**Background**

A builder of stationary crushing plants supplies about 60 quarries a year. Oversize rock bridges the crusher's mouth several times a shift, and the crusher then stands still until someone clears it. The builder wants a pedestal rock breaker boom: a hydraulic arm, fixed beside the mouth, that carries a hammer to break rock and rake it clear.

**Goals**

- The tool's tip reaches at least 6 m from the swing axis and 3.5 m below the machine's foot. With the tool plumb, it works out to at least 3.8 m.
- The arm swings through at least 150 degrees. At full reach it rakes sideways with at least 4 kN over the middle 90 degrees.
- The arm carries a 900 kg hammer, which gives at least 700 J a blow and 500 blows a minute.
- A raised arm stays up if a hose bursts or the supply fails.
- It is worked by radio, with hand control as a fallback and a stop button on the machine.
- The tool can be changed on site with hand tools.
- Works cost is at most 60,000 euros, without the power pack.

**Constraints**

- The foundation has sixteen M30 studs on a rectangle of 1,020 x 870 mm: five along each long side, corners included, and three between the corners at each end, 330 mm apart.
- Rock dust buries the lowest 70 mm. The joint that is undone to exchange the machine must lie above it.
- The power pack gives 100 L/min at 160 bar, and 24 V.
- The whole machine weighs at most 5.2 t.
- It works outdoors, from -10 to 40 °C, in abrasive dust.
- The maker is a heavy steel fabricator with a small machine shop. Its torch cuts plate up to 50 mm, its mill covers 508 x 406 mm, and its everyday lathe takes 300 mm.

**Design reasoning**

**Reach, depth and a plumb tool**

One link would tie the tool's height to its radius, so it could not work plumb at different depths. I take a boom of 2,246 mm between pins, a jib of 1,594 mm and a hammer that tilts on the jib's nose. The boom's foot pin lies 260 mm ahead of the swing axis and 1,080 mm up.

Measured from pin to pin, the jib comes up to 23 degrees below the boom's line, where the two span 3,763 mm. The tip lies about 2,600 mm from the nose pin when the tool is pressed in, so the reach is 260 + 3,763 + 2,600 = 6,620 mm. With the tool plumb, 210 mm ahead of the nose pin, it is 4,230 mm. The boom dips to 24 degrees below level, which puts the tip 4.0 m under the foot.

**Swinging without a slewing ring**

The lift cylinder can load the arm with 353 kN at its 200 bar relief, on a lever of at most 555 mm: 196 kN·m. A slewing ring would need a flat machined seat, and one much wider than 406 mm doesn't fit the mill. A ring and its drive would also spend part of the 60,000 euros on a full turn that nobody asked for.

Instead a kingpost hangs on two 90 mm pins whose tongues are 560 mm apart, so each takes about 350 kN. In double shear that is 28 MPa; bending governs, with 175 kN x 55 mm or 134 MPa. Two cylinders of 100 mm bore inside the pedestal turn the post 85 degrees each way. At 45 degrees their levers are 137 and 208 mm: 126 kN x 0.137 m + 88 kN x 0.208 m = 36 kN·m. Less 2 kN·m of friction, that leaves 5 kN at full reach.

The price is paid at the ends. Both cylinders come near dead centre, and only about 5 kN·m is left.

A spear on each swing piston cushions the last degrees before the post's back meets the lugs. No valve relieves the oil it traps. I estimate a peak of 280 bar with oil at 40 °C and 330 bar at 10 °C, still to be tested. The barrels are rated for 350 bar, where their 10 mm wall sees about 200 MPa.

**Three cylinders that hold the arm**

The lift cylinder is hardest pressed with the boom at its lowest, where its lever is 344 mm. An estimated hanging moment of 67 kN·m then asks 196 kN. A cylinder above the boom would lift by pulling, and a 150 mm bore with a 90 mm rod pulls only 181 kN at 160 bar. Below the boom it pushes with 283 kN. Fully out, at 2,275 mm between pins, the rod alone would buckle at 1,280 kN, 3.6 times the relief load.

The jib cylinder lies on the boom's back and shares bore, rod, piston, gland and eyes with the lift cylinder. It has 181 kN for an estimated 79 kN.

The tilt cylinder, of 120 mm bore, is pinned straight to the hammer bracket. A linkage would widen the range, but direct pinning already gives 124 degrees, and going from plumb to level at full reach takes about 85. The cylinder has 119 kN for an estimated 53 kN.

Each of the three carries a double over-centre valve, flanged to a block welded on the barrel. Between valve and cylinder lie only steel tube and bolted banjos, no hose, so a burst hose cannot drop the arm.

**Boxes of 12 mm, thick only at the pins**

Boom and jib are boxes of 12 mm S355, with 40 mm cheeks or lugs welded on at every pin but the one in the jib's nose, which runs in a tube through the box. Walls of 40 mm in both boxes would add about 730 kg and, with the same cheeks, push the machine past 5.2 t.

The boom's bare section is 300 x 280 mm, with a modulus of 1.16 million mm³. The jib cylinder at relief pushes with 353 kN on a line up to 468 mm above its middle: 165 kN·m, or 142 MPa, plus 26 MPa of direct pull. Yield is 355 MPa; the rest is for weight and shocks. Fatigue at the ends of the cheeks' welds isn't shown, and has to be worked out before release.

**Plate that the shop can cut and bore**

At 60 machines a year there is no case for castings and their patterns. Thick plates are cut by plasma and thin ones by laser. The jib's bottom has one bend, the housing's back two.

Large plates don't fit the mill, so their pin seats are turned rings and bosses, welded in and bored in line. The kingpost's 100 mm tongues are each two 50 mm plates, the most that the torch cuts. Pins are 42CrMo4, hardened and ground. The pivots run in bronze bushes, the cylinders on bought spherical bearings.

**A joint above the dust**

A support frame stands on the sixteen studs. Its top lies 320 mm up, and the pedestal is bolted there by eighteen M30 bolts. A pedestal set straight on the studs would have its nuts in the dust.

**The hammer**

Oil at 105 bar on a 1,587 mm² step lifts the piston 70 mm against nitrogen charged to 14 bar. Oil and gas then drive its 26 kg down at an estimated 8 m/s: ½ x 26 x 8² = 830 J, about 580 times a minute. The hoses are the only accumulator, which saves a part and leaves pressure pulses in the lines. Their peaks must be measured against the hoses' rating.

Tool holder, body and gas head are blocks of 42CrMo4 clamped by four tie rods. The longest is 500 mm, so it fits the mill. The cell sits in a welded housing between TPU buffers and nylon pads.

**Oil, grease and signals**

Steel tubes run along the boom, and hoses bridge the pivots. Each of the arm's oil hoses has at least 80 mm of slack at its worst position. Hammer lines are DN19 and cylinder hoses DN12.

A five-way distributor greases both swing pins, the boom's foot and two cylinder eyes; other points have their own nipples. The five-section valve, with hand levers, the radio receiver, the stop button and the hand switch are bought. Receiver and button both open the pump's contactor; the switch takes a dead receiver out of that circuit.

**Assembly and service**

The links are welded, bored and painted before bushes go in. Kingpost and swing cylinders are pinned together and slid into the pedestal, which is then bolted to the frame. Lift cylinder, boom, jib cylinder, jib, tilt cylinder and hammer follow. Each pin is held by a flat keeper and two bolts.

To change the tool, the stop pins are driven out through holes in the housing's sides. A drift through holes in the front then pushes the two retainers out at the back.

**Check against the brief**

The model that follows doesn't yet have the valves named here for the swing and the cold start. Both hold up its release.

- Reach 6 m: met, 6.6 m.
- Depth 3.5 m: met, 4.0 m.
- Plumb to 3.8 m: met, 4.2 m.
- Swing 150 degrees: met, 170. The outer 10 to 15 degrees at each end are for placing and parking, not raking.
- Raking 4 kN: met, 5 kN at the edge of the middle 90 degrees.
- Hammer of 900 kg: met; the lift cylinder has 283 kN for an estimated 196 kN.
- 700 J and 500 blows a minute: to be tested; 830 J and 580 expected.
- Arm stays up: met for lift, jib and tilt, whose estimated loads make at most 111 bar behind valves that open at 200; missed for the swing. It has no holding valve on its cylinders, so a burst hose there lets the arm turn. Each needs a double over-centre valve, joined to its ports by steel tube alone; room for it in the pedestal has to be worked out.
- Radio and stop button: met. The stop also cuts the oil to the levers.
- Hand levers as a fallback: met. A dead radio stops the pump too, so a lockable switch beside the stop button bridges both of the receiver's contacts in the pump's circuit. It also cuts the power to receiver and valve modules, so that only the levers move the arm; the stop button stays live.
- Tool change on site: met, with hammer and drift; the tool weighs about 80 kg and must be slung first.
- Cost: not shown; the parts are still to be costed against the 60,000 euros before release. Swing by cylinders, shared cylinder parts and the direct tilt serve it.
- Studs and dust: met; the frame's sixteen holes lie on 1,020 x 870 mm, and the bolted joint's nuts hang no lower than about 250 mm, above the 70 mm of dust.
- Supply: met for the arm, reckoned at 160 bar, and for the 24 V, with 3.4 of 5 A used. Not shown for the hammer: it needs up to 120 bar, and what valve and lines lose at 100 L/min has to be worked out.
- Mass 5.2 t: met, under 5 t.
- Abrasive dust: not shown. Pivots have dust rings and rods have wipers; the wear of bushes and seals needs a trial in a quarry.
- -10 to 40 °C: missed at a cold start. The manual has oil below 10 °C warmed before the arm swings at full speed, but nothing on the machine enforces it. Each swing cushion needs a relief valve set below the barrels' 350 bar, to be sized and tested with oil at -10 °C.

design.py (build123d, millimetres) builds the pieces and their assembly, and ends with product, the parts list, where each made piece names the folder of its shop programs. Its other words: bodies: what moves as one, the first standing still; joins: how the copies of a body hold; joints: a tree, each at 0 in the pose drawn; stops: copies that meet at the end of a range; loops: pins that close a linkage; cables: drawn only; order: each copy with the way it comes from, and how far; show: about six seconds of the product at work; stands: false if it is held, hung or bolted down; mounted: what a wall, door or bench holds; edge: stands at a table's edge; digs: goes into the ground; yearly: how many are made in a year; spec: the ratings, loads, sizes and flows of such a product; drives: what moves each axis; tools: tool points with their payload. Part 1 of 4:

FILE: design.py
"""Pedestal rock breaker boom: a swing-post hydraulic arm of four axes, with a box-type hammer."""

import math
from collections import defaultdict
from typing import NamedTuple

from build123d import *


# ---------------------------------------------------------------- pose and pins
# Each link has its own frame: x outward along its box, y up from it, z along its pins, away from the keepers.
SWING, BOOM_ANGLE, JIB_ANGLE, TILT_ANGLE = 73, 56, -81, 35
SWING_LIMIT = 85
FOOT, LIFT_BASE = (260, 1080), (530, 595)  # on the kingpost
EAR = (60, 235)  # on the kingpost: ahead of the axis, and to each side
ANCHOR = (1090, 210)  # in the pedestal: behind the axis, and to each side
HEAD, JIB_BASE, LIFT_ROD = (2245, 50), (400, 330), (1830, -290)  # on the boom
NOSE, HEEL, TILT_BASE = (1565, 305), (-560, 125), (-70, 530)  # on the jib
HORN = (330, 200)  # on the hammer bracket

# ---------------------------------------------------------------- plate
WALL, WEB, FLANGE, SLAB, LUG, THICK = 12, 20, 25, 30, 40, 50
SLIP = 0.2  # a boss in its hole before welding; a torch-cut hole is dressed to this by hand
VENT, SLING_HOLE = 12, 40
LAND = 10  # by which one plate stands beyond another, for the weld
EDGE_BREAK = 0.4  # plates whose cut edges stand free have them ground back by this, at 45 degrees, or are tumbled, before welding and painting; not drawn

# ---------------------------------------------------------------- support frame and pedestal
FRAME_HEIGHT, FRAME_REAR, FRAME_GUSSET = 280, 1140, 245  # its lowest 70 lie buried in rock dust
FRAME_WALL, FRAME_OPENING = FRAME_HEIGHT - SLAB, (820, 670)
FOOT_FRONT, FOOT_HALF, STUD_OUT = 30, 480, 55  # the frame's foot, and how far the foundation's M30 studs stand from the walls
BASE_FRONT, BASE_REAR, BASE_HALF, BASE_NOSE = 160, 1240, 465, 130
BASE_Z = FRAME_HEIGHT + LUG
FLOOR_Z, TOP_Z = BASE_Z + LUG, 1170
FRONT_X, REAR_X, SIDE_Y, CORNER_X, ROOF_X = 230, 1150, 380, 340, 450
INSIDE_Y = SIDE_Y - WEB
BOLT_X, BOLT_Y, BOLT_PITCH, BASE_HOLE = 190, 425, 169, 33
BASE_BOLTS = [(BOLT_X + k * BOLT_PITCH, side * BOLT_Y) for side in (-1, 1) for k in range(7)] + [(BOLT_X, y) for y in (-305, -190, 190, 305)]
STUD_X, STUD_Y = (FRONT_X - STUD_OUT, FRAME_REAR + STUD_OUT), 330
STUDS = [(x, y) for x in STUD_X for y in (-STUD_Y, 0, STUD_Y)] + [(STUD_X[0] + k * (STUD_X[1] - STUD_X[0]) / 4, side * (SIDE_Y + STUD_OUT)) for side in (-1, 1) for k in range(5)]
NOSE_R, NECK, SHOULDER_X, TONGUE_R, TONGUE_BEVEL = 120, 150, 85, 125, 25
THRUST, SHIM, END_PLAY = 5, 1, 0.2  # the gap for a bush's flange and its shim, which is picked from 0 to 2 to suit the welded fork
TONGUE_Z = (455, 1015)
RAM_Z, WINDOW = 780, (620, 250)
RIB_DEPTH, FRONT_RIB_Z, REAR_RIB_Z, DECK_LENGTH = 150, (570, 980), 660, 380
VALVE_AT, VALVE_FEET, STAND_HALF = (675, 0, 1300), (170, 380), 130
RECEIVER_AT, RECEIVER_HOLES, AERIAL_AT = (527, 955), (130, 220), (775, 1010)
GREASE_AT, GREASE_HOLES, GREASE_INLET = (1030, 482), (130, 112), (0, 76)
STOP_AT, STOP_HOLES = (250, 800), [(-57, 0), (57, 0)]  # the stop button, on the rear plate below the hand levers
HAND_AT = (20, 800)  # the hand switch, beside it in a box of the same size

# ---------------------------------------------------------------- kingpost, boom and jib
POST_HALF, POST_BACK, POST_FRONT, POST_WEB = 140, 140, 425, 370
POST_RIB_Z = (490, RAM_Z - WEB / 2, 950)
EYE_PLAY = 1.5  # on each side of an arm cylinder's bearing
EAR_GAP, EAR_R = 51, 55
BOOM_HALF, BOOM_DEPTH, BOOM_START, BOOM_CHIN, BOOM_END = 150, 280, 190, 270, 2020
BOOM_DIAPHRAGMS = (275, 700, 1150, 1600, BOOM_END - WALL)
JIB_HALF, JIB_START, JIB_UNDER, JIB_KNEE, JIB_NOSE_R, KNEE_R = 140, -420, 150, 1285, 87, 50
JIB_TOP = NOSE[1] + JIB_NOSE_R
JIB_DIAPHRAGMS = (JIB_START + 5, -190, 330, 1000)
PIVOT_LUG_HALF, PIVOT_LUG_R, TILT_HALF = 130, 100, 120
HEEL_NIPPLE = (335, 195)  # in the far foot cheek, where the heel's grease line ends within reach
CLIP_X, CLIP_Z, CLIP_HIGH = (1700, 1250, 800), 85, 6.5  # its clips, on the boom's back
TUBE_D, TUBE_LENGTH, RING_D = 150, 290, 120
BUSH_D, BUSH_FLANGE, ARM_BUSH, SWING_BUSH, BUSH_GRIP = 100, 130, 90, 45, 0.09
CHEEK_HALF = BOOM_HALF + LUG
DOUBLER_HALF = CHEEK_HALF + FLANGE
# The way in which each keeper lies from its pin, degrees in the link's frame.
KEEP_FOOT, KEEP_HEAD, KEEP_NOSE = 20, 195, -10
KEEP_LIFT_BASE, KEEP_LIFT_ROD, KEEP_JIB_BASE, KEEP_HEEL, KEEP_TILT_BASE, KEEP_HORN, KEEP_EAR = 180, 70, 220, 25, 215, 270, -20

# ---------------------------------------------------------------- pipework
HAMMER_LINE, TILT_LINE, FEED_LINE = (30, 4, 60), (22, 3, 45), (20, 3)  # outside, wall, bend radius
LINE_Y, LINE_STUB, HAMMER_LINE_Z, TILT_LINE_Z = 136, 50, 280, 226
HAMMER_LINE_X, TILT_LINE_X = (520, 2090), (610, 2010)  # staggered, so that a spanner gets on each nut
UNION_NUT, NUT_LENGTH = {30: 50, 22: 36}, 26  # ISO 8434-1, 30S and 22L: across flats
CLAMP_X, CLAMP_HALF, CLAMP_BOLT_Z, CLAMP_COVER = (740, 1930), 24, 252, 3
COCK_AT, COCK_SIZE, COCK_HOLES = (920, 290), (90, 70, 45), (60, 52)
JIB_LINE_RUN, JIB_LINE_BEND, SOCKET = 70, 60, 20

# ---------------------------------------------------------------- hammer, in the bracket's frame
AXIS_X = 210
BRACKET_Y = -150
FLANGE_Y = BRACKET_Y - FLANGE
HOUSING_TOP, HOUSING_BOTTOM = FLANGE_Y - FLANGE, -1600
FLANGE_SIZE, FLANGE_HOLE = (550, 490), 22
FLANGE_BOLTS = [(x, y) for x in (-240, -80, 80, 240) for y in (-218, 218)] + [(x, y) for x in (-245, 245) for y in (-70, 70)]
CELL, CELL_BAR, PAD = 220, 280, 20
ROOM = CELL / 2 + PAD
HOUSING_HALF = ROOM + WEB
STEP_Y, STEP_ANGLE, STEP_R = -1000, 30, 36
STEP = AXIS_X - ROOM - WALL
BACK_WINDOWS = ((-378, 185, 170), (-660, 250, 180))  # middle, height, width
BUFFER, HOLDER, BODY, GAS_HEAD = 40, 500, 370, 350
HOLDER_Y = HOUSING_BOTTOM + BUFFER
BODY_Y = HOLDER_Y + HOLDER
GAS_Y = BODY_Y + BODY
TIE, TIE_HOLE, TIE_IN, TIE_OUT = 75, 32, 60, 35
TIE_LENGTH = TIE_IN + BODY + GAS_HEAD + TIE_OUT
DOWEL, DOWEL_AT = (16, 40), (90, 0)  # it clocks each joint of the cell; the sleeves centre them
HOLDER_BORE, TOOL_SEAT, THRUST_SEAT, LOWER_BUSH, UPPER_BUSH_Z, UPPER_BUSH = 120, 130, 135, 95, 172, 160
THRUST_Z, THRUST_THROAT, THRUST_ROOM = UPPER_BUSH_Z + UPPER_BUSH, 82, (104, 365)  # the room for the piston's nose: diameter, floor
TOOL_D, TOOL_HEAD, TOOL_LENGTH, TOOL_DROP, TOOL_GRIP = 100, (80, 55), 1440, 60, 0.06
FLAT_SPARE = 15  # by which the tool's flats run on, so that the retainers bear no feed
RETAINER_D, RETAINER_LENGTH, RETAINER_Y, RETAINER_Z, RETAINER_PLAY, STOP_X, GREASE_Z = 40, 137.6, 52, 145, 0.2, 77, 190
STOP_PIN, LOCK_X, LOCK_Z, DRIFT_HOLE = 16, 68, 35, 30  # a third stop pin locks the lower bush
# A blow: oil under the piston's land lifts it 70 against nitrogen charged to 14 bar, which takes 105 bar cold and 120 at 70 deg C. The land uncovers the pilot, and
# the spool joins both ends of the land. The tail is thinner than the nose, so oil and gas together drive 26 kg down at 8 m/s: about 830 J, 580 times a minute
# on 100 L/min. The waist then vents the pilot, and the supply, behind the plunger, sets the spool back. As on gas hammers of this size, the hoses are the only accumulator.
STRIKER_BORE, STRIKER_LAND, STRIKER_NOSE, STRIKER_TAIL, BLOW = 100.6, 177, (90, 164), (85, 164), 70  # nose and tail: diameter, length
WAIST_D, WAIST, SHOULDER_R = 94, (62, 122), 2.5
BALANCE_GROOVES, BALANCE_GROOVE = (20, 40, 140, 160), (2, 0.5)  # up the land; width, depth
LEAD_IN = (2, 2 / math.tan(math.radians(30)))  # for a seal: depth, length
SLEEVE_D, SLEEVE_SPIGOT, SLEEVE_LAND, GALLERY_D, GALLERY = 140, 15, 45, 124, 30
DASHPOT_D, DASHPOT, CUSHION = 100.8, 25, 27  # in an idle blow, the land runs on into the lower sleeve and is caught by the oil
LOWER_SEAT, UPPER_SEAT = SLEEVE_LAND + DASHPOT, SLEEVE_LAND
STRIKER_Z = SLEEVE_LAND + CUSHION - STRIKER_NOSE[1]  # where it meets the tool; at rest it lies lower, in the sleeve
STRIKER_TRAVEL = BODY - 2 * SLEEVE_LAND - STRIKER_LAND
GAS_CHAMBER = ((SLEEVE_D, SLEEVE_SPIGOT), (132, SLEEVE_SPIGOT + 4), (120, 80), (116, 124))  # diameter, depth; the second is the O-ring's seat
GAS_FLASK, CHARGE_Z, BUFFER_D, BUFFER_SEAT, EYE_BOLT = (50, 265), 260, 150, 10, 20
PAD_SCREWS, HOLDER_PAD_Z, GAS_PAD_Z, PAD_PLAY, PAD_LEAD = 80, 60, 187, 1, 6
WEAR_PAD, BACK_PAD = (140, 100, PAD - PAD_PLAY, 5), (230, 60, STEP + PAD - PAD_PLAY, 65)  # width, height, thickness, floor under the screws
SHUTTLE_SIZE, SHUTTLE_Z, SHUTTLE_BEVEL, GALLERY_Y = (70, 160, 397), 20, 12, 40
LIFT_Z, PILOT_Z, DRAIN_Z, OUTLET_Z, SWITCHED_Z, INLET_Z, BLEED_Z = 85, 142, 174, 275, 310, 345, 392  # heights on the hammer body
LEAK_Z = (46, 346)  # where the sleeves' drains leave it
SHUTTLE_SCREWS = [(y, z) for y in (-65, 65) for z in (LIFT_Z, (LIFT_Z + SWITCHED_Z) / 2, SWITCHED_Z)]
MAIN_WAY, PILOT_WAY, LEAK_WAY = 25, 12, 8
OILWAYS = ((GALLERY_Y, LIFT_Z, MAIN_WAY), (0, PILOT_Z, PILOT_WAY), (-GALLERY_Y, DRAIN_Z, PILOT_WAY), (0, SWITCHED_Z, MAIN_WAY), *((-GALLERY_Y, z, LEAK_WAY) for z in LEAK_Z))  # side, height, bore
SPOOL_D, SPOOL_Z, SPOOL_LENGTH, SPOOL_SHIFT, SPOOL_PLAY = 30, 232, 149, 20, 0.04
SPOOL_NECK, SPOOL_WAIST, SPOOL_POCKET = (50, 92), 17, (20, 50)
SPOOL_LAND, SPOOL_NOSE = 134, 28  # above the land, oil passes round the nose to the bleed
SPOOL_ORIFICES = ((1.5, 101), (2, 105))  # diameter, height: they meter the spool, and the plunger shuts the upper one before it lands
PLUNGER_LENGTH, PLUNGER_PIP, PLUNGER_PLAY = 49.5, (8, 2.5), 0.03
SPOOL_GROOVE = (37, 26)  # diameter, width: inlet and outlet lie all round the spool, so that the oil doesn't press it aside


class Keeper(NamedTuple):
    """An axle holder: a flat bar that enters a slot in the pin."""

    name: str
    length: float
    width: float
    thick: float
    pitch: float
    bolt: int
    bolt_length: int
    slot: float


class Pin(NamedTuple):
    name: str
    d: float
    grip: float
    keeper: Keeper


LARGE_KEEPER = Keeper("Keeper", 150, 45, 10, 110, 16, 30, 12)
SMALL_KEEPER = Keeper("Small keeper", 100, 30, 8, 70, 12, 25, 7)
PIN_PLAY, PIN_PROUD, PIN_CHAMFER = 0.1, 8, 3
ARM_PIN = Pin("Arm pin", 90, 2 * DOUBLER_HALF, LARGE_KEEPER)
SWING_PIN = Pin("Swing pin", 90, TOP_Z - TONGUE_Z[1] + THRUST + LUG, LARGE_KEEPER)
BOOM_PIN = Pin("Boom ram pin", 80, 2 * CHEEK_HALF, LARGE_KEEPER)
HEEL_PIN = Pin("Heel pin", 80, 2 * (JIB_HALF + LUG), LARGE_KEEPER)
POST_PIN = Pin("Lift base pin", 80, 2 * POST_HALF, LARGE_KEEPER)
TILT_PIN = Pin("Tilt ram pin", 70, 2 * TILT_HALF, LARGE_KEEPER)
EAR_PIN = Pin("Swing ram pin", 50, EAR_GAP + 2 * LUG, SMALL_KEEPER)
SPIGOT = {80: 110, 70: 100}  # of a boss, by its pin


class Size(NamedTuple):
    """What the cylinders of one bore share."""

    bore: float
    tube: float
    rod: float
    head: float  # outside of collar and gland
    circle: float  # of the gland screws
    screw: int
    neck: float  # from a pin to the eye's flat
    cap: float
    piston: float
    spigot: float
    flange: float
    bolt: int
    eye: tuple  # outside, width, socket for its stub
    bearing: tuple  # ISO 12240-1 series W: bore and width, outside, outer ring's width, sphere
    clip: tuple  # DIN 472: groove, thickness
    nipple: float  # on an eye, degrees from its neck
    spear: tuple = None  # the cushion at the cap: diameter, length


class Ram(NamedTuple):
    name: str
    size: Size
    closed: float  # pin to pin
    stroke: float
    stop: float  # length of the stop tube

    @property
    def barrel_z(self):
        return self.size.neck + self.size.cap

    @property
    def piston_z(self):
        return self.barrel_z + CAP_SPIGOT

    @property
    def barrel_end(self):
        return self.piston_z + self.size.piston + self.stop + self.stroke

    @property
    def face_z(self):
        return self.barrel_end + self.size.spigot

    @property
    def rod_z(self):
        return self.piston_z + self.size.piston - ROD_SOCKET

    @property
    def rod_length(self):
        return self.closed - self.size.neck - self.rod_z


CAP_SPIGOT, ROD_SOCKET, COLLAR_SOCKET, GLAND_NOSE, PORT_BACK, PORT_FLAT, PORT_SEAT = 12, 15, 55, 35, 52, 4, 36
GLAND_SCREWS, ROD_PLAY, GUIDE, GUIDE_TAPE, BANJO, VALVE_Z, VALVE_LENGTH = 8, 0.15, 12, 1.5, 34, 430, 90
ROD_LEAD_IN, ROD_BLEND = (1.5, 20), 2  # for the seals, after ISO 3601-2: depth and angle, and the radius that blends it
REGISTER_CUT, REGISTER_PLAY, REGISTER_SPARE = 4, 0.1, 1  # a barrel's seat for its collar: what is turned off the tube's diameter, its play, and its length beyond the socket
PORT_Z, CAP_PLAY, ROOT_FACE, EYE_STUB = 21, 0.05, 2, 6  # caps and eyes are centred by a spigot, and welded in a bevel down to the root face
CUSHION_FLOOR, SPEAR_PLAY, TUBE_SLIP, BAND = 16, 0.11, 0.25, 20
SPEAR_TAPER = (0.1, 20)  # by which a spear is thinner at its tip, and how far back that runs out
PORT_BLOCK, BLOCK_SOCKET, BLOCK_WAY, BLOCK_SCREW_Y, VALVE_THICK = (48, 70, 80), 15, (12, 15), 24, 40  # the block: height over the barrel, width, length; its ways: bore, from the middle
LARGE = Size(150, 180, 90, 215, 184, 16, 115, 55, 80, 75, 30, 36, (170, 74, 50), (80, 120, 55, 105), (124, 4), 120)
MEDIUM = Size(120, 150, 70, 182, 156, 12, 100, 55, 80, 75, 30, 36, (150, 66, 36), (70, 105, 49, 92), (109, 4), 120)
SMALL = Size(100, 120, 55, 150, 126, 10, 70, 54, 58, 70, 22, 20, (110, 46, 28), (50, 75, 35, 66), (78, 2.5), -90, (45, 46))
LIFT_RAM = Ram("Lift", LARGE, 1385, 890, 0)
JIB_RAM = Ram("Jib", LARGE, 1450, 875, 80)
TILT_RAM = Ram("Tilt", MEDIUM, 1310, 680, 160)
SWING_RAM = Ram("Swing", SMALL, 864, 495, 0)  # 6 to spare at each of the swing's stops
PRESSURE, RELIEF, CUSHION_PEAK = 16, 20, 35  # MPa: at work, at which the shock valves and the holding valves open, and in a swing cylinder's cushion

PITCH = {6: 1, 8: 1.25, 10: 1.5, 12: 1.75, 16: 2, 20: 2.5, 30: 3.5, 36: 4}
PORT, LARGE_PORT, SPOOL_PORT, NIPPLE = (22, 1.5), (27, 2), (33, 2), (10, 1)  # ISO 9974 ports and DIN 71412 nipples: thread, pitch
HEXAGON = {8: (13, 5.3), 12: (18, 7.5), 16: (24, 10), 20: (30, 12.5), 30: (46, 18.7)}  # ISO 4017: across flats, height
SOCKET_HEAD = {10: (16, 8), 12: (18, 10), 16: (24, 14), 20: (30, 17), 36: (54, 27)}  # ISO 4762: head, key
NUT = {20: 20, 30: 30}  # ISO 7042: height
WASHER = (31, 56, 4)  # ISO 7089 M30

UP = (Align.CENTER, Align.CENTER, Align.MIN)
DOWN = (Align.CENTER, Align.CENTER, Align.MAX)
ONWARD = (Align.MIN, Align.CENTER, Align.MIN)


# ================================================================ sketches and holes
def polar(r, degrees, centre=(0, 0)):
    return centre[0] + r * math.cos(math.radians(degrees)), centre[1] + r * math.sin(math.radians(degrees))


def bearing_of(a, b):
    return math.degrees(math.atan2(b[1] - a[1], b[0] - a[0]))


def tangent(a, b):
    """The heading of the edge from one (x, y, radius) to the next."""
    return bearing_of(a, b) + math.degrees(math.asin((a[2] - b[2]) / math.dist(a[:2], b[:2])))


def outline(*nodes, plane=Plane.XY):
    """A plate's outline, anticlockwise: corners (x, y), and rounds (x, y, radius) about their centres; a hollow one is negative."""
    nodes = [(*node, 0)[:3] for node in nodes]
    ahead = nodes[1:] + nodes[:1]
    headings = [tangent(a, b) for a, b in zip(nodes, ahead)]
    with BuildSketch(plane) as sketch:
        with BuildLine():
            for k, (node, following) in enumerate(zip(nodes, ahead)):
                r, coming, going = node[2], headings[k - 1], headings[k]
                if r:
                    turn = (going - coming) % 360 - (360 if r < 0 else 0)
                    ThreePointArc(*(polar(r, coming + turn * f - 90, node) for f in (0, 0.5, 1)))
                Line(polar(r, going - 90, node), polar(following[2], going - 90, following))
        make_face()
    return sketch.sketch


def section(*corners):
    """Half of a turned piece: corners (diameter, z), or (diameter, z, chamfer)."""
    points, plain = [], [Vector(c[0] / 2, c[1]) for c in corners]
    for k, (corner, at) in enumerate(zip(corners, plain)):
        neighbours = (plain[k - 1], plain[(k + 1) % len(plain)])
        points += [at + (other - at).normalized() * corner[2] for other in neighbours] if len(corner) > 2 else [at]
    with BuildSketch(Plane.XZ) as sketch:
        with BuildLine():
            Polyline(*points, close=True)
        make_face()
    return sketch.sketch


def slot(start, end, width):
    with BuildSketch() as sketch:
        SlotCenterPoint([(a + b) / 2 for a, b in zip(start, end)], end, width)
    return sketch.sketch


def window(centre, length, height, radius):
    with BuildSketch() as sketch:
        with Locations(centre):
            RectangleRounded(length, height, radius)
    return sketch.sketch


def hexagon(across, z=0):
    with BuildSketch(Plane.XY.offset(z)) as sketch:
        RegularPolygon(across / 2, 6, major_radius=False)
    return sketch.sketch


def holes(d, *places):
    """Holes through a plate."""
    with Locations(*places):
        Hole(d / 2)


class Drilled(NamedTuple):
    """A hole with a drill's point; it may be tapped to (thread, pitch), or reamed."""

    at: tuple
    along: tuple
    d: float
    depth: float
    thread: tuple = None
    tapped: float = 0
    reamed: bool = False


def tapped(at, along, thread, depth):
    d, pitch = thread if isinstance(thread, tuple) else (thread, PITCH[thread])
    return Drilled(at, along, d - pitch, depth + 3 * pitch, (d, pitch), depth)


def drill(list_of_holes):
    for hole in list_of_holes:
        mouth = [(hole.thread[0], -1), (hole.thread[0], hole.tapped), (hole.d, hole.tapped)] if hole.thread else [(hole.d, -1)]
        with BuildPart() as bit:
            revolve(section((0, -1), *mouth, (hole.d, hole.depth), (0, hole.depth + 0.3 * hole.d)), Axis.Z)
        add(Plane(hole.at, z_dir=hole.along) * bit.part, mode=Mode.SUBTRACT)


def keeper_offset(pin):
    return pin.d / 2 - pin.keeper.slot + 0.5 + pin.keeper.width / 2


def keeper_holes(pin, centre, way):
    """The two tapped holes of a keeper, beside its pin."""
    middle = polar(keeper_offset(pin), way, centre)
    holes(pin.keeper.bolt, *(polar(pin.keeper.pitch / 2, way + side, middle) for side in (-90, 90)))


def corners(centre, pitches):
    return [(centre[0] + x * pitches[0] / 2, centre[1] + y * pitches[1] / 2) for x in (-1, 1) for y in (-1, 1)]


# ================================================================ support frame
def make_frame_foot():
    """It lies on the foundation, which holds it down by sixteen M30 studs."""
    with BuildPart() as part:
        extrude(outline((FOOT_FRONT, -FOOT_HALF), (BASE_REAR, -FOOT_HALF), (BASE_REAR, FOOT_HALF), (FOOT_FRONT, FOOT_HALF)), SLAB)
        extrude(window(((FRONT_X + FRAME_REAR) / 2, 0), *FRAME_OPENING, 40), SLAB, mode=Mode.SUBTRACT)
        holes(BASE_HOLE, *STUDS)
    return part.part


def make_frame_plate():
    with BuildPart() as part:
        extrude(outline((BASE_FRONT, -BASE_HALF), (BASE_REAR, -BASE_HALF), (BASE_REAR, BASE_HALF), (BASE_FRONT, BASE_HALF)), LUG)
        extrude(window(((FRONT_X + FRAME_REAR) / 2, 0), *FRAME_OPENING, 40), LUG, mode=Mode.SUBTRACT)
        holes(BASE_HOLE, *BASE_BOLTS)
    return part.part


def make_frame_side():
    with BuildPart() as part:
        Box(FRAME_REAR - FRONT_X, FRAME_WALL, WEB, align=UP)
    return part.part


def make_frame_end():
    with BuildPart() as part:
        Box(2 * INSIDE_Y, FRAME_WALL, WEB, align=UP)
    return part.part


def make_frame_gusset():
    with BuildPart() as part:
        extrude(outline((0, SLAB), (0, FRAME_HEIGHT), (-25, FRAME_HEIGHT), (-180, 85), (-180, SLAB)), WALL)
    return part.part


# ================================================================ pedestal
def make_base_plate():
    with BuildPart() as part:
        neck = NECK + 35
        extrude(outline((0, 0, BASE_NOSE), (BASE_FRONT - 30, -neck, -30), (BASE_FRONT, -BASE_HALF), (BASE_REAR, -BASE_HALF), (BASE_REAR, BASE_HALF), (BASE_FRONT, BASE_HALF), (BASE_FRONT - 30, neck, -30)), LUG)
        extrude(window((700, 0), 620, 520, 60), LUG, mode=Mode.SUBTRACT)  # drain and hand hole
        holes(RING_D, (0, 0))  # the lower swing pin comes in through it
        holes(BASE_HOLE, *BASE_BOLTS)  # for M30
    return part.part


def make_front_plate():
    with BuildPart() as part:
        extrude(outline((-BASE_HALF, FLOOR_Z), (BASE_HALF, FLOOR_Z), (BASE_HALF, TOP_Z - THICK), (-BASE_HALF, TOP_Z - THICK)), LUG)
        extrude(window((0, RAM_Z), *WINDOW, 40), LUG, mode=Mode.SUBTRACT)
    return part.part


def make_pedestal_side(near):
    with BuildPart() as part:
        start, arch, notch = FRONT_X + LUG, BOLT_X + BOLT_PITCH + 24, CORNER_X + 3  # the notch clears the torch's round in the top plate
        mouse_hole = (arch - 60, FLOOR_Z), (arch - 25, FLOOR_Z + 55, -35), (arch + 25, FLOOR_Z + 55, -35), (arch + 60, FLOOR_Z)
        extrude(outline((start, FLOOR_Z), *mouse_hole, (REAR_X, FLOOR_Z), (REAR_X, TOP_Z), (notch, TOP_Z), (notch, TOP_Z - THICK), (start, TOP_Z - THICK)), WEB)
        if near:
            extrude(window(GREASE_AT, 170, 185, 12), WEB, mode=Mode.SUBTRACT)
            holes(9, *((GREASE_AT[0] + side * GREASE_HOLES[0] / 2, GREASE_AT[1] + GREASE_HOLES[1]) for side in (-1, 1)))
            holes(8, *corners(RECEIVER_AT, RECEIVER_HOLES))
    return part.part


def make_rear_plate():
    with BuildPart() as part:
        dip = (290, TOP_Z), (230, TOP_Z - 190, -60), (-230, TOP_Z - 190, -60), (-290, TOP_Z)
        half = SIDE_Y - LAND
        extrude(outline((-half, FLOOR_Z), (half, FLOOR_Z), (half, TOP_Z), *dip, (-half, TOP_Z)), SLAB)
        holes(8, *((at[0] + y, at[1] + z) for at in (STOP_AT, HAND_AT) for y, z in STOP_HOLES))
    return part.part


def make_top_plate():
    with BuildPart() as part:
        edge = [(FRONT_X - 30, NECK + 30, -30), (FRONT_X, BASE_HALF), (CORNER_X, BASE_HALF), (CORNER_X, INSIDE_Y), (ROOF_X, INSIDE_Y)]
        extrude(outline((0, 0, NOSE_R), *((x, -y, *r) for x, y, *r in edge), *reversed(edge)), THICK)
        holes(RING_D + SLIP, (0, 0))
        keeper_holes(SWING_PIN, (0, 0), 0)
    return part.part


def make_swing_lug(thick=LUG):
    """Its flanks are the swing's stops: the kingpost's back lies flat on them."""
    with BuildPart() as part:
        limit = math.radians(SWING_LIMIT)
        flank = [(x, (POST_BACK + x * math.cos(limit)) / math.sin(limit)) for x in (SHOULDER_X, FRONT_X)]
        extrude(outline((0, 0, NOSE_R), *((x, -y) for x, y in flank), *reversed(flank)), thick)
        holes(RING_D + SLIP, (0, 0))
        if thick == LUG:
            keeper_holes(SWING_PIN, (0, 0), 0)
    return part.part


def make_pedestal_rib():
    with BuildPart() as part:
        Box(RIB_DEPTH, 2 * INSIDE_Y, WEB, align=ONWARD)
    return part.part


def make_anchor_lug():
    with BuildPart() as part:
        root = REAR_X - ANCHOR[0]
        extrude(outline((0, 0, 60), (root, -95), (root, 95)), LUG)
        holes(EAR_PIN.d, (0, 0))
        keeper_holes(EAR_PIN, (0, 0), 0)
    return part.part


def make_valve_deck():
    with BuildPart() as part:
        Box(DECK_LENGTH, 2 * INSIDE_Y, WALL, align=ONWARD)
    return part.part


def make_valve_leg():
    with BuildPart() as part:
        high = VALVE_AT[2] - TOP_Z + THICK - WALL - WEB
        extrude(outline((-110, 0), (60, 0), (85, 70), (85, high), (-110, high)), WALL)
    return part.part


def make_valve_shelf():
    with BuildPart() as part:
        extrude(window((0, 0), 250, VALVE_FEET[1] + 40, 10), WEB)
        holes(12, *corners((0, 0), VALVE_FEET))
    return part.part


def make_lifting_eye(r=50):
    with BuildPart() as part:
        extrude(outline((-r - 12, 0), (r + 12, 0), (0, r / 2 + 18, r)), WEB)
        holes(r, (0, r / 2 + 18))
    return part.part


# ================================================================ kingpost
def make_kingpost_side(near):
    with BuildPart() as part:
        nose, crown = 105, FOOT[0] - POST_BACK
        throat = (POST_FRONT + 45, LIFT_BASE[1] + nose + 45, -45)
        extrude(outline((POST_BACK, TONGUE_Z[0]), (*LIFT_BASE, nose), throat, (POST_FRONT, POST_RIB_Z[2]), (*FOOT, crown), (POST_BACK + 85, FOOT[1] + crown - 85, 85)), LUG)
        holes(TUBE_D + SLIP, FOOT)
        holes(SPIGOT[POST_PIN.d] + SLIP, LIFT_BASE)
        if near:
            keeper_holes(POST_PIN, LIFT_BASE, KEEP_LIFT_BASE)
    return part.part


def make_kingpost_back():
    with BuildPart() as part:
        Box(2 * (POST_HALF - LUG), TONGUE_Z[1] + 2 * THICK - TONGUE_Z[0], SLAB, align=UP)
    return part.part


def make_kingpost_front():
    with BuildPart() as part:
        Box(2 * (POST_HALF - LUG), POST_RIB_Z[2] + WEB - POST_RIB_Z[0], WEB, align=UP)
    return part.part


def make_kingpost_rib():
    with BuildPart() as part:
        Box(POST_WEB - POST_BACK - SLAB, 2 * (POST_HALF - LUG), WEB, align=ONWARD)
        holes(SLING_HOLE, (100, 0))
    return part.part


def make_tongue():  # two plates make one tongue of 100, as the torch cuts 50 at most
    """The two lie back to back; their bevels are welded full and dressed flush."""
    with BuildPart() as part:
        extrude(outline((0, 0, TONGUE_R), (POST_BACK, -POST_HALF), (POST_BACK, POST_HALF)), THICK)
        holes(TUBE_D + SLIP, (0, 0))
        extrude(outline((POST_BACK, THICK), (POST_BACK - TONGUE_BEVEL, THICK), (POST_BACK, THICK - TONGUE_BEVEL), plane=Plane.XZ), POST_HALF, both=True, mode=Mode.SUBTRACT)
    return part.part


def make_swing_ear():
    with BuildPart() as part:
        extrude(outline((POST_BACK, POST_HALF), (310, POST_HALF), (310, POST_HALF + 20), (*EAR, EAR_R)), LUG)
        holes(EAR_PIN.d, EAR)
        keeper_holes(EAR_PIN, EAR, KEEP_EAR)
    return part.part


# ================================================================ boom
def make_boom_side():
    with BuildPart() as part:
        half = BOOM_DEPTH / 2
        extrude(outline((BOOM_CHIN, -half), (BOOM_END, -half), (BOOM_END, half), (BOOM_START, half)), WALL)
    return part.part


def make_boom_flange(start):
    with BuildPart() as part:
        Box(BOOM_END - start, 2 * (BOOM_HALF - WALL), WALL, align=ONWARD)
    return part.part


def make_boom_diaphragm():
    with BuildPart() as part:
        Box(2 * (BOOM_HALF - WALL), BOOM_DEPTH - 2 * WALL, WALL, align=UP)
        holes(VENT, (0, -100))
    return part.part


def make_foot_cheek(near):
    with BuildPart() as part:
        extrude(outline((0, 0, 115), (200, -130), (690, -130), (865, -5, 25), (780, 125), (590, 195, -70), (*JIB_BASE, 95), (20, 250, -130)), LUG)  # its hollow back clears the top plate at full swing
        extrude(slot((340, 10), (650, 10), 100), LUG, mode=Mode.SUBTRACT)
        holes(RING_D + SLIP, (0, 0))
        holes(SPIGOT[BOOM_PIN.d] + SLIP, JIB_BASE)
        holes(SLING_HOLE, (262, 228))
        if near:
            keeper_holes(BOOM_PIN, JIB_BASE, KEEP_JIB_BASE)
        else:
            holes(NIPPLE[0], HEEL_NIPPLE)
    return part.part


def make_head_cheek(near):
    with BuildPart() as part:
        extrude(outline((1310, -10, 25), (1460, -150), (1630, -230, -80), (*LIFT_ROD, 100), (*HEAD, 105), (1430, 120)), LUG)
        extrude(slot((1530, -5), (1890, -5), 105), LUG, mode=Mode.SUBTRACT)
        holes(RING_D + SLIP, HEAD)
        holes(SPIGOT[BOOM_PIN.d] + SLIP, LIFT_ROD)
        holes(SLING_HOLE, (1990, -195))
        if near:
            keeper_holes(BOOM_PIN, LIFT_ROD, KEEP_LIFT_ROD)
    return part.part


def make_doubler(near):
    with BuildPart() as part:
        extrude(outline((0, 0, 95), (185, 0, 25)), FLANGE)
        holes(ARM_PIN.d, (0, 0))
        if near:
            keeper_holes(ARM_PIN, (0, 0), 0)
    return part.part


def make_clamp_bracket():
    with BuildPart() as part:
        Box(115, 50, WALL, align=ONWARD)
        holes(8, (CLAMP_BOLT_Z - CHEEK_HALF, 0))
    return part.part


# ================================================================ jib
KNEE = (JIB_KNEE, JIB_UNDER + KNEE_R, KNEE_R)
KNEE_ANGLE = tangent(KNEE, (*NOSE, JIB_NOSE_R))
CHIN = polar(JIB_NOSE_R, KNEE_ANGLE - 90, NOSE)


def make_jib_side():
    with BuildPart() as part:
        extrude(outline((JIB_START, JIB_UNDER), KNEE, (*NOSE, JIB_NOSE_R), (JIB_START, JIB_TOP)), WALL)
        holes(TUBE_D + SLIP, NOSE)
    return part.part


def make_jib_top():
    with BuildPart() as part:
        Box(NOSE[0] - JIB_START, 2 * (JIB_HALF - WALL), WALL, align=ONWARD)
    return part.part


def make_jib_bottom():
    with BuildPart() as part:
        under = [(JIB_START, JIB_UNDER), KNEE, CHIN]
        over = [polar(WALL, KNEE_ANGLE + 90, CHIN), (*KNEE[:2], WALL - KNEE_R), (JIB_START, JIB_UNDER + WALL)]
        extrude(outline(*under, *over, plane=Plane.XZ), JIB_HALF - WALL, both=True)
    return part.part


def make_jib_diaphragm():
    with BuildPart() as part:
        Box(2 * (JIB_HALF - WALL), JIB_TOP - JIB_UNDER - 2 * WALL, WALL, align=UP)
        holes(VENT, (0, -80))
    return part.part


def make_jib_cheek(near):
    with BuildPart() as part:
        extrude(outline((*HEEL, 100), (-260, 10, -150), (290, 160), (455, 270, 20), (310, JIB_TOP - 4), (-425, JIB_TOP - 54, 50)), LUG)
        extrude(slot((-255, 280), (155, 280), 90), LUG, mode=Mode.SUBTRACT)
        holes(SPIGOT[HEEL_PIN.d] + SLIP, HEEL)
        if near:
            keeper_holes(HEEL_PIN, HEEL, KEEP_HEEL)
    return part.part


def make_pivot_lug():
    with BuildPart() as part:
        extrude(outline((0, 0, PIVOT_LUG_R), (330, JIB_UNDER - 20), (330, JIB_UNDER), (-170, JIB_UNDER), (-170, JIB_UNDER - 20)), LUG)
        holes(TUBE_D + SLIP, (0, 0))
    return part.part


def make_pivot_web():
    with BuildPart() as part:
        Box(2 * (PIVOT_LUG_HALF - LUG), JIB_UNDER, WALL, align=UP)
    return part.part


def make_tilt_lug(near):
    with BuildPart() as part:
        extrude(outline((-350, JIB_TOP), (50, JIB_TOP), (*TILT_BASE, 85), (-350, JIB_TOP + 30)), LUG)
        holes(SPIGOT[TILT_PIN.d] + SLIP, TILT_BASE)
        holes(SLING_HOLE, (-230, 450))
        if near:
            keeper_holes(TILT_PIN, TILT_BASE, KEEP_TILT_BASE)
    return part.part


COCK_SCREWS = [(side * COCK_HOLES[0] / 2, side * COCK_HOLES[1] / 2) for side in (-1, 1)]


def make_cock_pad():
    with BuildPart() as part:
        extrude(window((0, 0), 100, 90, 8), WALL)
        holes(8, *COCK_SCREWS)
    return part.part


# ================================================================ hammer bracket and housing
def make_bracket_base():
    with BuildPart() as part:
        extrude(window((0, 0), *FLANGE_SIZE, 15), FLANGE)
        holes(FLANGE_HOLE, *FLANGE_BOLTS)  # for M20
    return part.part


def make_bracket_cheek():
    with BuildPart() as part:
        extrude(outline((-50, BRACKET_Y), (425, BRACKET_Y), (425, BRACKET_Y + 40), (0, 0, 105)), LUG)
        holes(RING_D + SLIP, (0, 0))
    return part.part


def make_horn(near):
    with BuildPart() as part:
        extrude(outline((150, BRACKET_Y), (400, BRACKET_Y), (*HORN, 85), (180, 50)), LUG)
        holes(SPIGOT[TILT_PIN.d] + SLIP, HORN)
        if near:
            keeper_holes(TILT_PIN, HORN, KEEP_HORN)
    return part.part


def make_horn_web():
    with BuildPart() as part:
        Box(2 * (TILT_HALF - LUG), 220, WEB, align=UP)
    return part.part


def make_housing_flange():
    with BuildPart() as part:
        extrude(window((0, 0), *FLANGE_SIZE, 15), FLANGE)
        extrude(window((-STEP / 2, 0), 2 * ROOM + STEP, 2 * ROOM, 15), FLANGE, mode=Mode.SUBTRACT)
        holes(FLANGE_HOLE, *FLANGE_BOLTS)
    return part.part


STEP_RUN = STEP / math.tan(math.radians(STEP_ANGLE))
STEP_EASE = (2 * STEP_R + WALL) * math.tan(math.radians(STEP_ANGLE / 2))  # what the two bends add to the slope's run


def make_housing_side():
    with BuildPart() as part:
        front, knee = AXIS_X + ROOM + WALL + LAND, STEP_Y - 10
        extrude(outline((STEP - LAND, HOUSING_BOTTOM), (front, HOUSING_BOTTOM), (front, HOUSING_TOP), (-LAND, HOUSING_TOP), (-LAND, knee), (STEP - LAND, knee - STEP_RUN)), WEB)
        holes(50, (AXIS_X, GAS_Y + CHARGE_Z))
        holes(DRIFT_HOLE, *((AXIS_X + side * STOP_X, HOLDER_Y + RETAINER_Z) for side in (-1, 1)))
    return part.part


def make_housing_front():
    with BuildPart() as part:
        Box(2 * ROOM, HOUSING_TOP - HOUSING_BOTTOM, WALL, align=UP)
        level = HOLDER_Y + RETAINER_Z - (HOUSING_TOP + HOUSING_BOTTOM) / 2
        holes(DRIFT_HOLE, (-RETAINER_Y, level), (RETAINER_Y, level))  # a drift drives the retainers out through these
    return part.part


def make_housing_back():
    """x runs down from the flange, z into the housing."""
    with BuildPart() as part:
        length, first = HOUSING_TOP - HOUSING_BOTTOM, HOUSING_TOP - STEP_Y
        upper, lower = (first, WALL + STEP_R), (first + STEP_RUN + STEP_EASE, STEP - STEP_R)
        outside = [(0, 0), (*upper, STEP_R + WALL), (*lower, -STEP_R), (length, STEP)]
        inside = [(length, STEP + WALL), (*lower, STEP_R + WALL), (*upper, -STEP_R), (0, WALL)]
        extrude(outline(*outside, *inside, plane=Plane.XZ), ROOM, both=True)
        for y, height, width in BACK_WINDOWS:
            extrude(window((HOUSING_TOP - y, 0), height, width, 45), WALL, mode=Mode.SUBTRACT)
        retainers = HOUSING_TOP - HOLDER_Y - RETAINER_Z
        for y in (-RETAINER_Y, RETAINER_Y):
            extrude(slot((retainers - 14, y), (retainers + 14, y), RETAINER_D + 6), STEP + WALL, mode=Mode.SUBTRACT)
        holes(34, (HOUSING_TOP - HOLDER_Y - GREASE_Z, 0))
    return part.part


def make_housing_sole():
    with BuildPart() as part:
        extrude(window((0, 0), 340, 340, 25), SLAB)
        holes(TOOL_D + 30, (0, 0))
    return part.part


def make_housing_rib():
    with BuildPart() as part:
        extrude(outline((0, 0), (0, -700), (8, -700), (38, -620), (38, 0)), WEB)
    return part.part


def make_housing_gusset():
    with BuildPart() as part:
        extrude(outline((0, 0), (0, -220), (10, -220), (80, -25), (80, 0)), WALL)
    return part.part


def make_sole_rib():
    with BuildPart() as part:
        extrude(outline((0, 0), (25, 0), (25, 60), (8, 110), (0, 110)), WALL)
    return part.part


# ================================================================ bosses, bushes and pins
def make_ring(length):
    """Welded into a large plate by its chamfers, dressed flush, and bored in line."""
    with BuildPart() as part:
        revolve(section((ARM_PIN.d, 0, 1), (RING_D, 0, 6), (RING_D, length, 6), (ARM_PIN.d, length, 1)), Axis.Z)
    return part.part


def make_boss(pin):
    """It passes through its plate and reaches to the bearing in the cylinder's eye."""
    with BuildPart() as part:
        spigot, outside, length = SPIGOT[pin.d], 2 * pin.d - 10, (pin.grip - pin.d) / 2 - EYE_PLAY
        revolve(section((pin.d, 0, 1), (spigot, 0, 1), (spigot, LUG), (outside, LUG), (outside, length, min(8, length - LUG - 2)), (pin.d, length, 1)), Axis.Z)
    return part.part


def pivot_tube_holes():
    return [Drilled((TUBE_D / 2, 0, 0), (-1, 0, 0), NIPPLE[0] - NIPPLE[1], 30, NIPPLE, 10)]


def make_pivot_tube():
    with BuildPart() as part:
        end = TUBE_LENGTH / 2
        revolve(section((BUSH_D, -end, 1), (TUBE_D, -end, 1), (TUBE_D, end, 1), (BUSH_D, end, 1)), Axis.Z)
        drill(pivot_tube_holes())
    return part.part


def make_tongue_tube():
    with BuildPart() as part:
        revolve(section((BUSH_D, 0, 1), (TUBE_D, 0, 1), (TUBE_D, 2 * THICK, 1), (BUSH_D, 2 * THICK, 1)), Axis.Z)
    return part.part


def make_bush(length):
    """Flanged; the flange, above z = 0, is the thrust washer, holds the shim captive, and leads the link into its fork. It has a grease groove, and its bore closes by 0.08 as it is pressed in."""
    with BuildPart() as part:
        d, seat, top, middle = ARM_PIN.d + 0.1, BUSH_D + BUSH_GRIP, THRUST - SHIM - END_PLAY, -length / 2
        groove = (d, middle + 3), (d + 3, middle + 3), (d + 3, middle - 3), (d, middle - 3)
        revolve(section((d, -length, 0.5), (seat, -length, 1), (seat, 0), (BUSH_FLANGE, 0), (BUSH_FLANGE, top, 2), (d, top, 1), *groove), Axis.Z)
    return part.part


OUTLET_D, OUTLET_SLANT, OUTLET_SPOT = 8, 35, (12, 5)  # a swing pin's grease outlet: bore, degrees off square, and its spot face's diameter and depth


def outlet_mouth(pin):
    """Where the outlet's axis leaves the pin; z points out along it."""
    return Plane((0, pin.d / 2, -pin.grip / 2), x_dir=(1, 0, 0), z_dir=(0, *polar(1, -OUTLET_SLANT)))


def pin_holes(pin):
    """Only the swing pins are greased through their own ends, into the gap between the two bushes."""
    top = pin.keeper.thick + PIN_PROUD
    if pin != SWING_PIN:
        return []
    floor = outlet_mouth(pin).offset(-OUTLET_SPOT[1])
    outlet = Drilled(tuple(floor.origin), tuple(-floor.z_dir), OUTLET_D, round(pin.d / 2 / math.cos(math.radians(OUTLET_SLANT))) - OUTLET_SPOT[1])
    return [tapped((0, 0, top), (0, 0, -1), NIPPLE, 10)._replace(depth=90), outlet]


def make_pin(pin):
    """z = 0 is the face on which its keeper lies."""
    with BuildPart() as part:
        d, top, bottom = pin.d - PIN_PLAY, pin.keeper.thick + PIN_PROUD, -pin.grip - PIN_PROUD
        revolve(section((0, bottom), (d, bottom, PIN_CHAMFER), (d, top, PIN_CHAMFER), (0, top)), Axis.Z)
        with Locations((pin.d / 2 - pin.keeper.slot, 0, -0.25)):
            Box(pin.d, pin.d, pin.keeper.thick + 0.5, align=ONWARD, mode=Mode.SUBTRACT)
        if pin == SWING_PIN:
            with Locations(outlet_mouth(pin)):
                Cylinder(OUTLET_SPOT[0] / 2, 2 * OUTLET_SPOT[1], mode=Mode.SUBTRACT)
        drill(pin_holes(pin))
    return part.part


def make_keeper(keeper):
    with BuildPart() as part:
        extrude(window((0, 0), keeper.width, keeper.length, 6), keeper.thick)
        holes(keeper.bolt + 1.5, (0, -keeper.pitch / 2), (0, keeper.pitch / 2))
    return part.part


# ================================================================ cylinders, along z from the base to the rod
def eye_holes(size):
    wall = (size.eye[0] - size.bearing[1]) / 2
    return [Drilled((*polar(size.eye[0] / 2, size.nipple), 0), (*polar(-1, size.nipple), 0), NIPPLE[0] - NIPPLE[1], wall + 3, NIPPLE, 10)]


def eye_outline(size):
    end = size.neck + EYE_STUB
    return outline((0, 0, size.eye[0] / 2), (end, -size.rod / 2), (end, size.rod / 2))


def eye_neck(size):
    """The stub, the root face and the weld's bevel: corners (diameter, distance from the pin)."""
    (outside, _, socket), end = size.eye, size.neck + EYE_STUB
    stub, root = socket - SLIP, socket + 2 * ROOT_FACE
    return (stub - 2, end), (stub, end - 1), (stub, size.neck), (root, size.neck), (outside, size.neck - (outside - root) / 2)


def make_eye(size):
    """About its pin, with the neck along x. The bearing sits between a shoulder and a circlip."""
    with BuildPart() as part:
        (outside, width, _), (_, seat, ring, _), (groove, clip) = size.eye, size.bearing, size.clip
        extrude(eye_outline(size), width / 2, both=True)
        revolve(Rot(0, 90, 0) * section(*eye_neck(size), (outside, size.neck + EYE_STUB)), Axis.X, mode=Mode.SUBTRACT)
        seat, back, front = seat - 0.02, -ring / 2, ring / 2
        clip_groove = (seat, front), (groove, front), (groove, front + clip + 0.15), (seat, front + clip + 0.15)
        revolve(section((0, -width / 2), (seat - 6, -width / 2), (seat - 6, back), (seat, back), *clip_groove, (seat, width / 2 - 1), (seat + 2, width / 2), (0, width / 2)), Axis.Z, mode=Mode.SUBTRACT)
        drill(eye_holes(size))
    return part.part


def port_flat(outside, z):
    with Locations(Plane((outside / 2 - PORT_FLAT, 0, z), z_dir=(1, 0, 0))):
        Cylinder(PORT_SEAT / 2, PORT_FLAT + 1, align=UP, mode=Mode.SUBTRACT)


def cap_holes(size):
    port, gallery = (size.tube / 2 - PORT_FLAT, 0, PORT_Z), size.bore / 2 - 22
    if size.spear:
        return [tapped(port, (-1, 0, 0), PORT, 16)._replace(depth=port[0] - size.spear[0] / 2 + 5)]
    return [tapped(port, (-1, 0, 0), PORT, 16)._replace(depth=port[0] - gallery + 5), Drilled((gallery, 0, size.cap + CAP_SPIGOT), (0, 0, -1), 16, size.cap + CAP_SPIGOT - PORT_Z)]


def make_cap(size):
    with BuildPart() as part:
        top, spigot, socket, bevel = size.cap + CAP_SPIGOT, size.bore - CAP_PLAY, size.eye[2], (size.tube - size.bore) / 2 - ROOT_FACE
        middle = [(size.spear[0], top, 1), (size.spear[0], CUSHION_FLOOR), (0, CUSHION_FLOOR)] if size.spear else [(0, top)]
        revolve(section((0, EYE_STUB + 1), (socket, EYE_STUB + 1), (socket, 0), (size.tube, 0, 2), (size.tube, size.cap, bevel), (spigot, size.cap), (spigot, top, 2), *middle), Axis.Z)
        port_flat(size.tube, PORT_Z)
        drill(cap_holes(size))
    return part.part


def bore_lead_in(size, z, way):
    """The cone over which the seals enter the bore: corners (diameter, z), from its mouth."""
    depth, angle = ROD_LEAD_IN
    return (size.bore + 2 * depth, z), (size.bore, z + way * depth / math.tan(math.radians(angle)))


def barrel_register(ram):
    """Corners (diameter, z), from its shoulder, which slopes under the collar's weld, to the barrel's mouth."""
    d, length = ram.size.tube - REGISTER_CUT - REGISTER_PLAY, ram.barrel_end - ram.barrel_z
    shoulder = length - COLLAR_SOCKET - REGISTER_SPARE
    return (ram.size.tube, shoulder - (ram.size.tube - d) / 2), (d, shoulder), (d, length - 1), (d - 2, length)


def make_barrel(ram):
    """Honed tube. Its wall is uneven, so the register that centres collar and gland is turned true to the bore."""
    with BuildPart() as part:
        size, register = ram.size, barrel_register(ram)
        revolve(section((size.bore, 0), (size.tube, 0), *register, *bore_lead_in(size, register[-1][1], -1)), Axis.Z)
    return part.part


def gland_screws(size):
    return [polar(size.circle / 2, 360 * (k + 0.5) / GLAND_SCREWS) for k in range(GLAND_SCREWS)]

def collar_holes(size):
    port = (size.head / 2 - PORT_FLAT, 0, -PORT_BACK)
    screws = [tapped((x, y, 0), (0, 0, -1), size.screw, 2 * size.screw) for x, y in gland_screws(size)]
    return [tapped(port, (-1, 0, 0), PORT, 16)._replace(depth=port[0] - size.bore / 2 + 4), *screws]


def make_collar(size):
    """z = 0 is the face that the gland is screwed to. The bore is relieved at the port, so that the piston's seal passes clear of its edge."""
    with BuildPart() as part:
        back, socket = -size.spigot - COLLAR_SOCKET, size.tube - REGISTER_CUT
        relief, crest = bore_lead_in(size, PORT[0] / 2 - PORT_BACK, 1)
        bore = *bore_lead_in(size, 0, -1), crest, relief, (relief[0], -size.spigot)
        revolve(section((socket, back, 1), (size.head, back, 6), (size.head, 0, 1), *bore, (socket, -size.spigot)), Axis.Z)
        port_flat(size.head, -PORT_BACK)
        drill(collar_holes(size))
    return part.part


GLAND_RING, ROD_SEAL, WIPER, PISTON_SEAL = (-20, 6.5, 4), (-22, 12, 7.5), (8, 6), (8, 7.5)  # grooves: start (if given), width, depth
BACK_UP, SCARF = 1.5, (0.3, 30)  # the ring on the dry side of a gland's O-ring: its thickness, by which the groove is wider, and the width and angle of its cut


def gland_holes(size):
    return [Drilled((x, y, size.flange), (0, 0, -1), size.screw + 1, size.flange + 1) for x, y in gland_screws(size)]


def make_gland(size):
    with BuildPart() as part:
        back, fit, nose, rod = -size.spigot, size.bore - 0.1, size.bore - 16, size.rod
        (z, width, depth), (seal_z, seal_width, seal_depth), wiper = GLAND_RING, ROD_SEAL, rod + 2 * WIPER[1]
        ring_groove = (fit, z), (size.bore - 2 * depth, z), (size.bore - 2 * depth, z + width + BACK_UP), (fit, z + width + BACK_UP)
        outside = (rod, back, 1), (nose, back, 1), (nose, back + GLAND_NOSE), (fit, back + GLAND_NOSE, 2), *ring_groove, (fit, 0), (size.head, 0, 1), (size.head, size.flange, 2)
        seal_groove = (rod, seal_z + seal_width), (rod + 2 * seal_depth, seal_z + seal_width), (rod + 2 * seal_depth, seal_z), (rod, seal_z)
        revolve(section(*outside, (wiper, size.flange, 0.5), (wiper, size.flange - WIPER[0]), (rod, size.flange - WIPER[0]), *seal_groove), Axis.Z)
        drill(gland_holes(size))
    return part.part


def guide_places(size):
    return 6, size.piston - 6 - GUIDE


SOCKET_RING = (10, 4, 2.3)  # the groove for the O-ring on the rod: from the piston's top, width, depth


def make_piston(size):
    """A swing piston's tapered spear throttles the cap's port more and more over the last 21 degrees; the others are recessed, so that the oil gets under them when they lie on the cap."""
    with BuildPart() as part:
        d, top, head = size.bore - 1, size.piston, SOCKET_HEAD[size.bolt][0] + 2
        first, last = guide_places(size)
        grooves = (first, GUIDE, GUIDE_TAPE), ((top - PISTON_SEAL[0]) / 2, *PISTON_SEAL), (last, GUIDE, GUIDE_TAPE)
        rim = [corner for z, width, depth in grooves for corner in ((d, z), (size.bore - 2 * depth, z), (size.bore - 2 * depth, z + width), (d, z + width))]
        z, root = top - SOCKET_RING[0], size.rod + 2 * SOCKET_RING[2]
        ring_groove = (size.rod, z + SOCKET_RING[1]), (root, z + SOCKET_RING[1]), (root, z), (size.rod, z)
        bore = (size.rod, top, 1), *ring_groove, (size.rod, top - ROD_SOCKET), (size.bolt + 1, top - ROD_SOCKET), (size.bolt + 1, size.bolt + 1), (head, size.bolt + 1)
        if size.spear:
            spear, tip, (thinner, run) = size.spear[0] - SPEAR_PLAY, -size.spear[1], SPEAR_TAPER
            face = (head, tip, 1), (spear - thinner, tip, 2), (spear, tip + run), (spear, 0)
        else:
            face = (head, 2), (d - 18, 2), (d - 18, 0)
        revolve(section((d, 0, 2), *rim, (d, top, 2), *bore, *face), Axis.Z)
    return part.part


def rod_holes(ram):
    return [tapped((0, 0, 0), (0, 0, 1), ram.size.bolt, 1.5 * ram.size.bolt + 4), Drilled((0, 0, ram.rod_length), (0, 0, -1), ram.size.eye[2], EYE_STUB + 1)]


def rod_lead_in(ram):
    """The cone at the piston's end: corners (diameter, z), from its tip."""
    d, (depth, angle) = ram.size.rod - ROD_PLAY, ROD_LEAD_IN
    return (d - 2 * depth, 0), (d, depth / math.tan(math.radians(angle)))


def make_rod(ram):
    """Wiper, rod seal and the piston's O-ring go on over the lead-in, which is blended into the shaft and ends short of the O-ring's groove."""
    with BuildPart() as part:
        tip, (d, crest) = rod_lead_in(ram)
        revolve(section((0, 0), tip, (d, crest), (d, ram.rod_length), (0, ram.rod_length)), Axis.Z)
        fillet(part.edges().filter_by(GeomType.CIRCLE).group_by(Axis.Z)[1], ROD_BLEND)
        drill(rod_holes(ram))
    return part.part


def make_stop_tube(ram):
    with BuildPart() as part:
        bore, outside = ram.size.rod - ROD_PLAY - BUSH_GRIP, ram.size.rod + 20
        revolve(section((bore, 0, 1), (outside, 0, 1), (outside, ram.stop, 1), (bore, ram.stop, 1)), Axis.Z)
    return part.part


def feed_runs(ram):
    """The tubes from the port block to the cap and to the collar: distance from the axis, start, end."""
    size, reach, floor = ram.size, BANJO / 2 - PORT_FLAT, PORT_BLOCK[2] / 2 - BLOCK_SOCKET
    to_cap = size.tube / 2 + reach, size.neck + PORT_Z + 22, VALVE_Z - floor
    return to_cap, (size.head / 2 + reach, VALVE_Z + floor, ram.face_z - PORT_BACK - 22)


def port_block_holes(ram):
    """A way from each tube's socket to the valve's face, and the valve's two screws."""
    (high, _, length), (bore, apart) = PORT_BLOCK, BLOCK_WAY
    face, ways = ram.size.tube / 2 + high, []
    for (offset, _, _), end in zip(feed_runs(ram), (-1, 1)):
        ways += [Drilled((offset, 0, end * length / 2), (0, 0, -end), bore, length / 2 - apart), Drilled((face, 0, end * apart), (-1, 0, 0), bore, face - offset + 2)]
    return [*ways, *(tapped((face, side * BLOCK_SCREW_Y, 0), (-1, 0, 0), 10, 18) for side in (-1, 1))]


def port_block_outline(ram):
    with BuildSketch() as sketch:
        Rectangle(ram.size.tube / 2 + PORT_BLOCK[0], PORT_BLOCK[1], align=ONWARD[:2])
        Circle(ram.size.tube / 2, mode=Mode.SUBTRACT)
    return sketch.sketch


def make_port_block(ram):
    """About the barrel's axis. It is welded on the barrel and carries the holding valve, so that only welded tube lies between valve and cylinder."""
    with BuildPart() as part:
        half = PORT_BLOCK[2] / 2
        extrude(port_block_outline(ram), half, both=True)
        for (offset, _, _), z, way in zip(feed_runs(ram), (-half, half), (UP, DOWN)):
            with Locations((offset, 0, z)):
                Cylinder((FEED_LINE[0] + TUBE_SLIP) / 2, BLOCK_SOCKET, align=way, mode=Mode.SUBTRACT)
        drill(port_block_holes(ram))
    return part.part


def make_saddle(ram):
    """It bears the feed tube under a band."""
    with BuildPart() as part:
        offset = feed_runs(ram)[1][0]
        Box(offset - 4, FEED_LINE[0] + 6, WALL, align=ONWARD)
        holes(ram.size.tube, (0, 0))
        holes(FEED_LINE[0], (offset, 0))
    return part.part


def make_feed_tube(ram, run):
    with BuildPart() as part:
        _, start, end = feed_runs(ram)[run]
        Cylinder(FEED_LINE[0] / 2, end - start, align=UP)
        Hole(FEED_LINE[0] / 2 - FEED_LINE[1])
    return part.part


def bent_tube(line, first, angle, second):
    """From the origin along x, then bent toward y."""
    d, wall, radius = line
    with BuildPart() as part:
        with BuildLine() as path:
            Line((0, 0), (first, 0))
            bend = JernArc((first, 0), (1, 0), radius, angle)
            PolarLine(bend @ 1, second, angle)
        with BuildSketch(Plane.YZ):
            Circle(d / 2)
            Circle(d / 2 - wall, mode=Mode.SUBTRACT)
        sweep(path=path.line)
    return part.part


def boom_line_run(line, ends):
    return LINE_STUB, 90, ends[1] - ends[0] - line[2]


def make_hammer_line():
    return bent_tube(HAMMER_LINE, *boom_line_run(HAMMER_LINE, HAMMER_LINE_X))


def make_tilt_line():
    return bent_tube(TILT_LINE, *boom_line_run(TILT_LINE, TILT_LINE_X))


def make_jib_line():
    return bent_tube(HAMMER_LINE, JIB_LINE_RUN, JIB_LINE_BEND, LINE_STUB)


# ================================================================ the hammer's cell, z up and x forward
TIES = corners((0, 0), (2 * TIE, 2 * TIE))
FACE = CELL / 2


def cell_section():
    """A round bar with four flats."""
    with BuildSketch() as sketch:
        Circle(CELL_BAR / 2)
        Rectangle(CELL, CELL, mode=Mode.INTERSECT)
    return sketch.sketch


def pad_holes(z):
    return [tapped((*polar(side * PAD_SCREWS / 2, a + 90, polar(FACE, a)), z), (*polar(-1, a), 0), 10, 18) for a in (0, 90, 180, 270) for side in (-1, 1)]


def tie_holes(length):
    return [Drilled((x, y, z), (0, 0, way), TIE_HOLE, length / 2 + 1) for x, y in TIES for z, way in ((0, 1), (length, -1))]


def dowel_hole(z, way):
    return Drilled((*DOWEL_AT, z), (0, 0, way), DOWEL[0], DOWEL[1] / 2 + 3, reamed=True)


def sleeve_mouth(z, way):
    """Where a sleeve enters its seat."""
    return (SLEEVE_D + 2 * LEAD_IN[0], z), (SLEEVE_D, z + way * LEAD_IN[1])


STOP_PINS = ((-STOP_X, RETAINER_Z), (STOP_X, RETAINER_Z), (LOCK_X, LOCK_Z))
HOLDER_SEATS = ((SLEEVE_D, SLEEVE_SPIGOT), (THRUST_SEAT, HOLDER - THRUST_Z), (TOOL_SEAT, HOLDER - UPPER_BUSH_Z))  # diameter, depth from the top
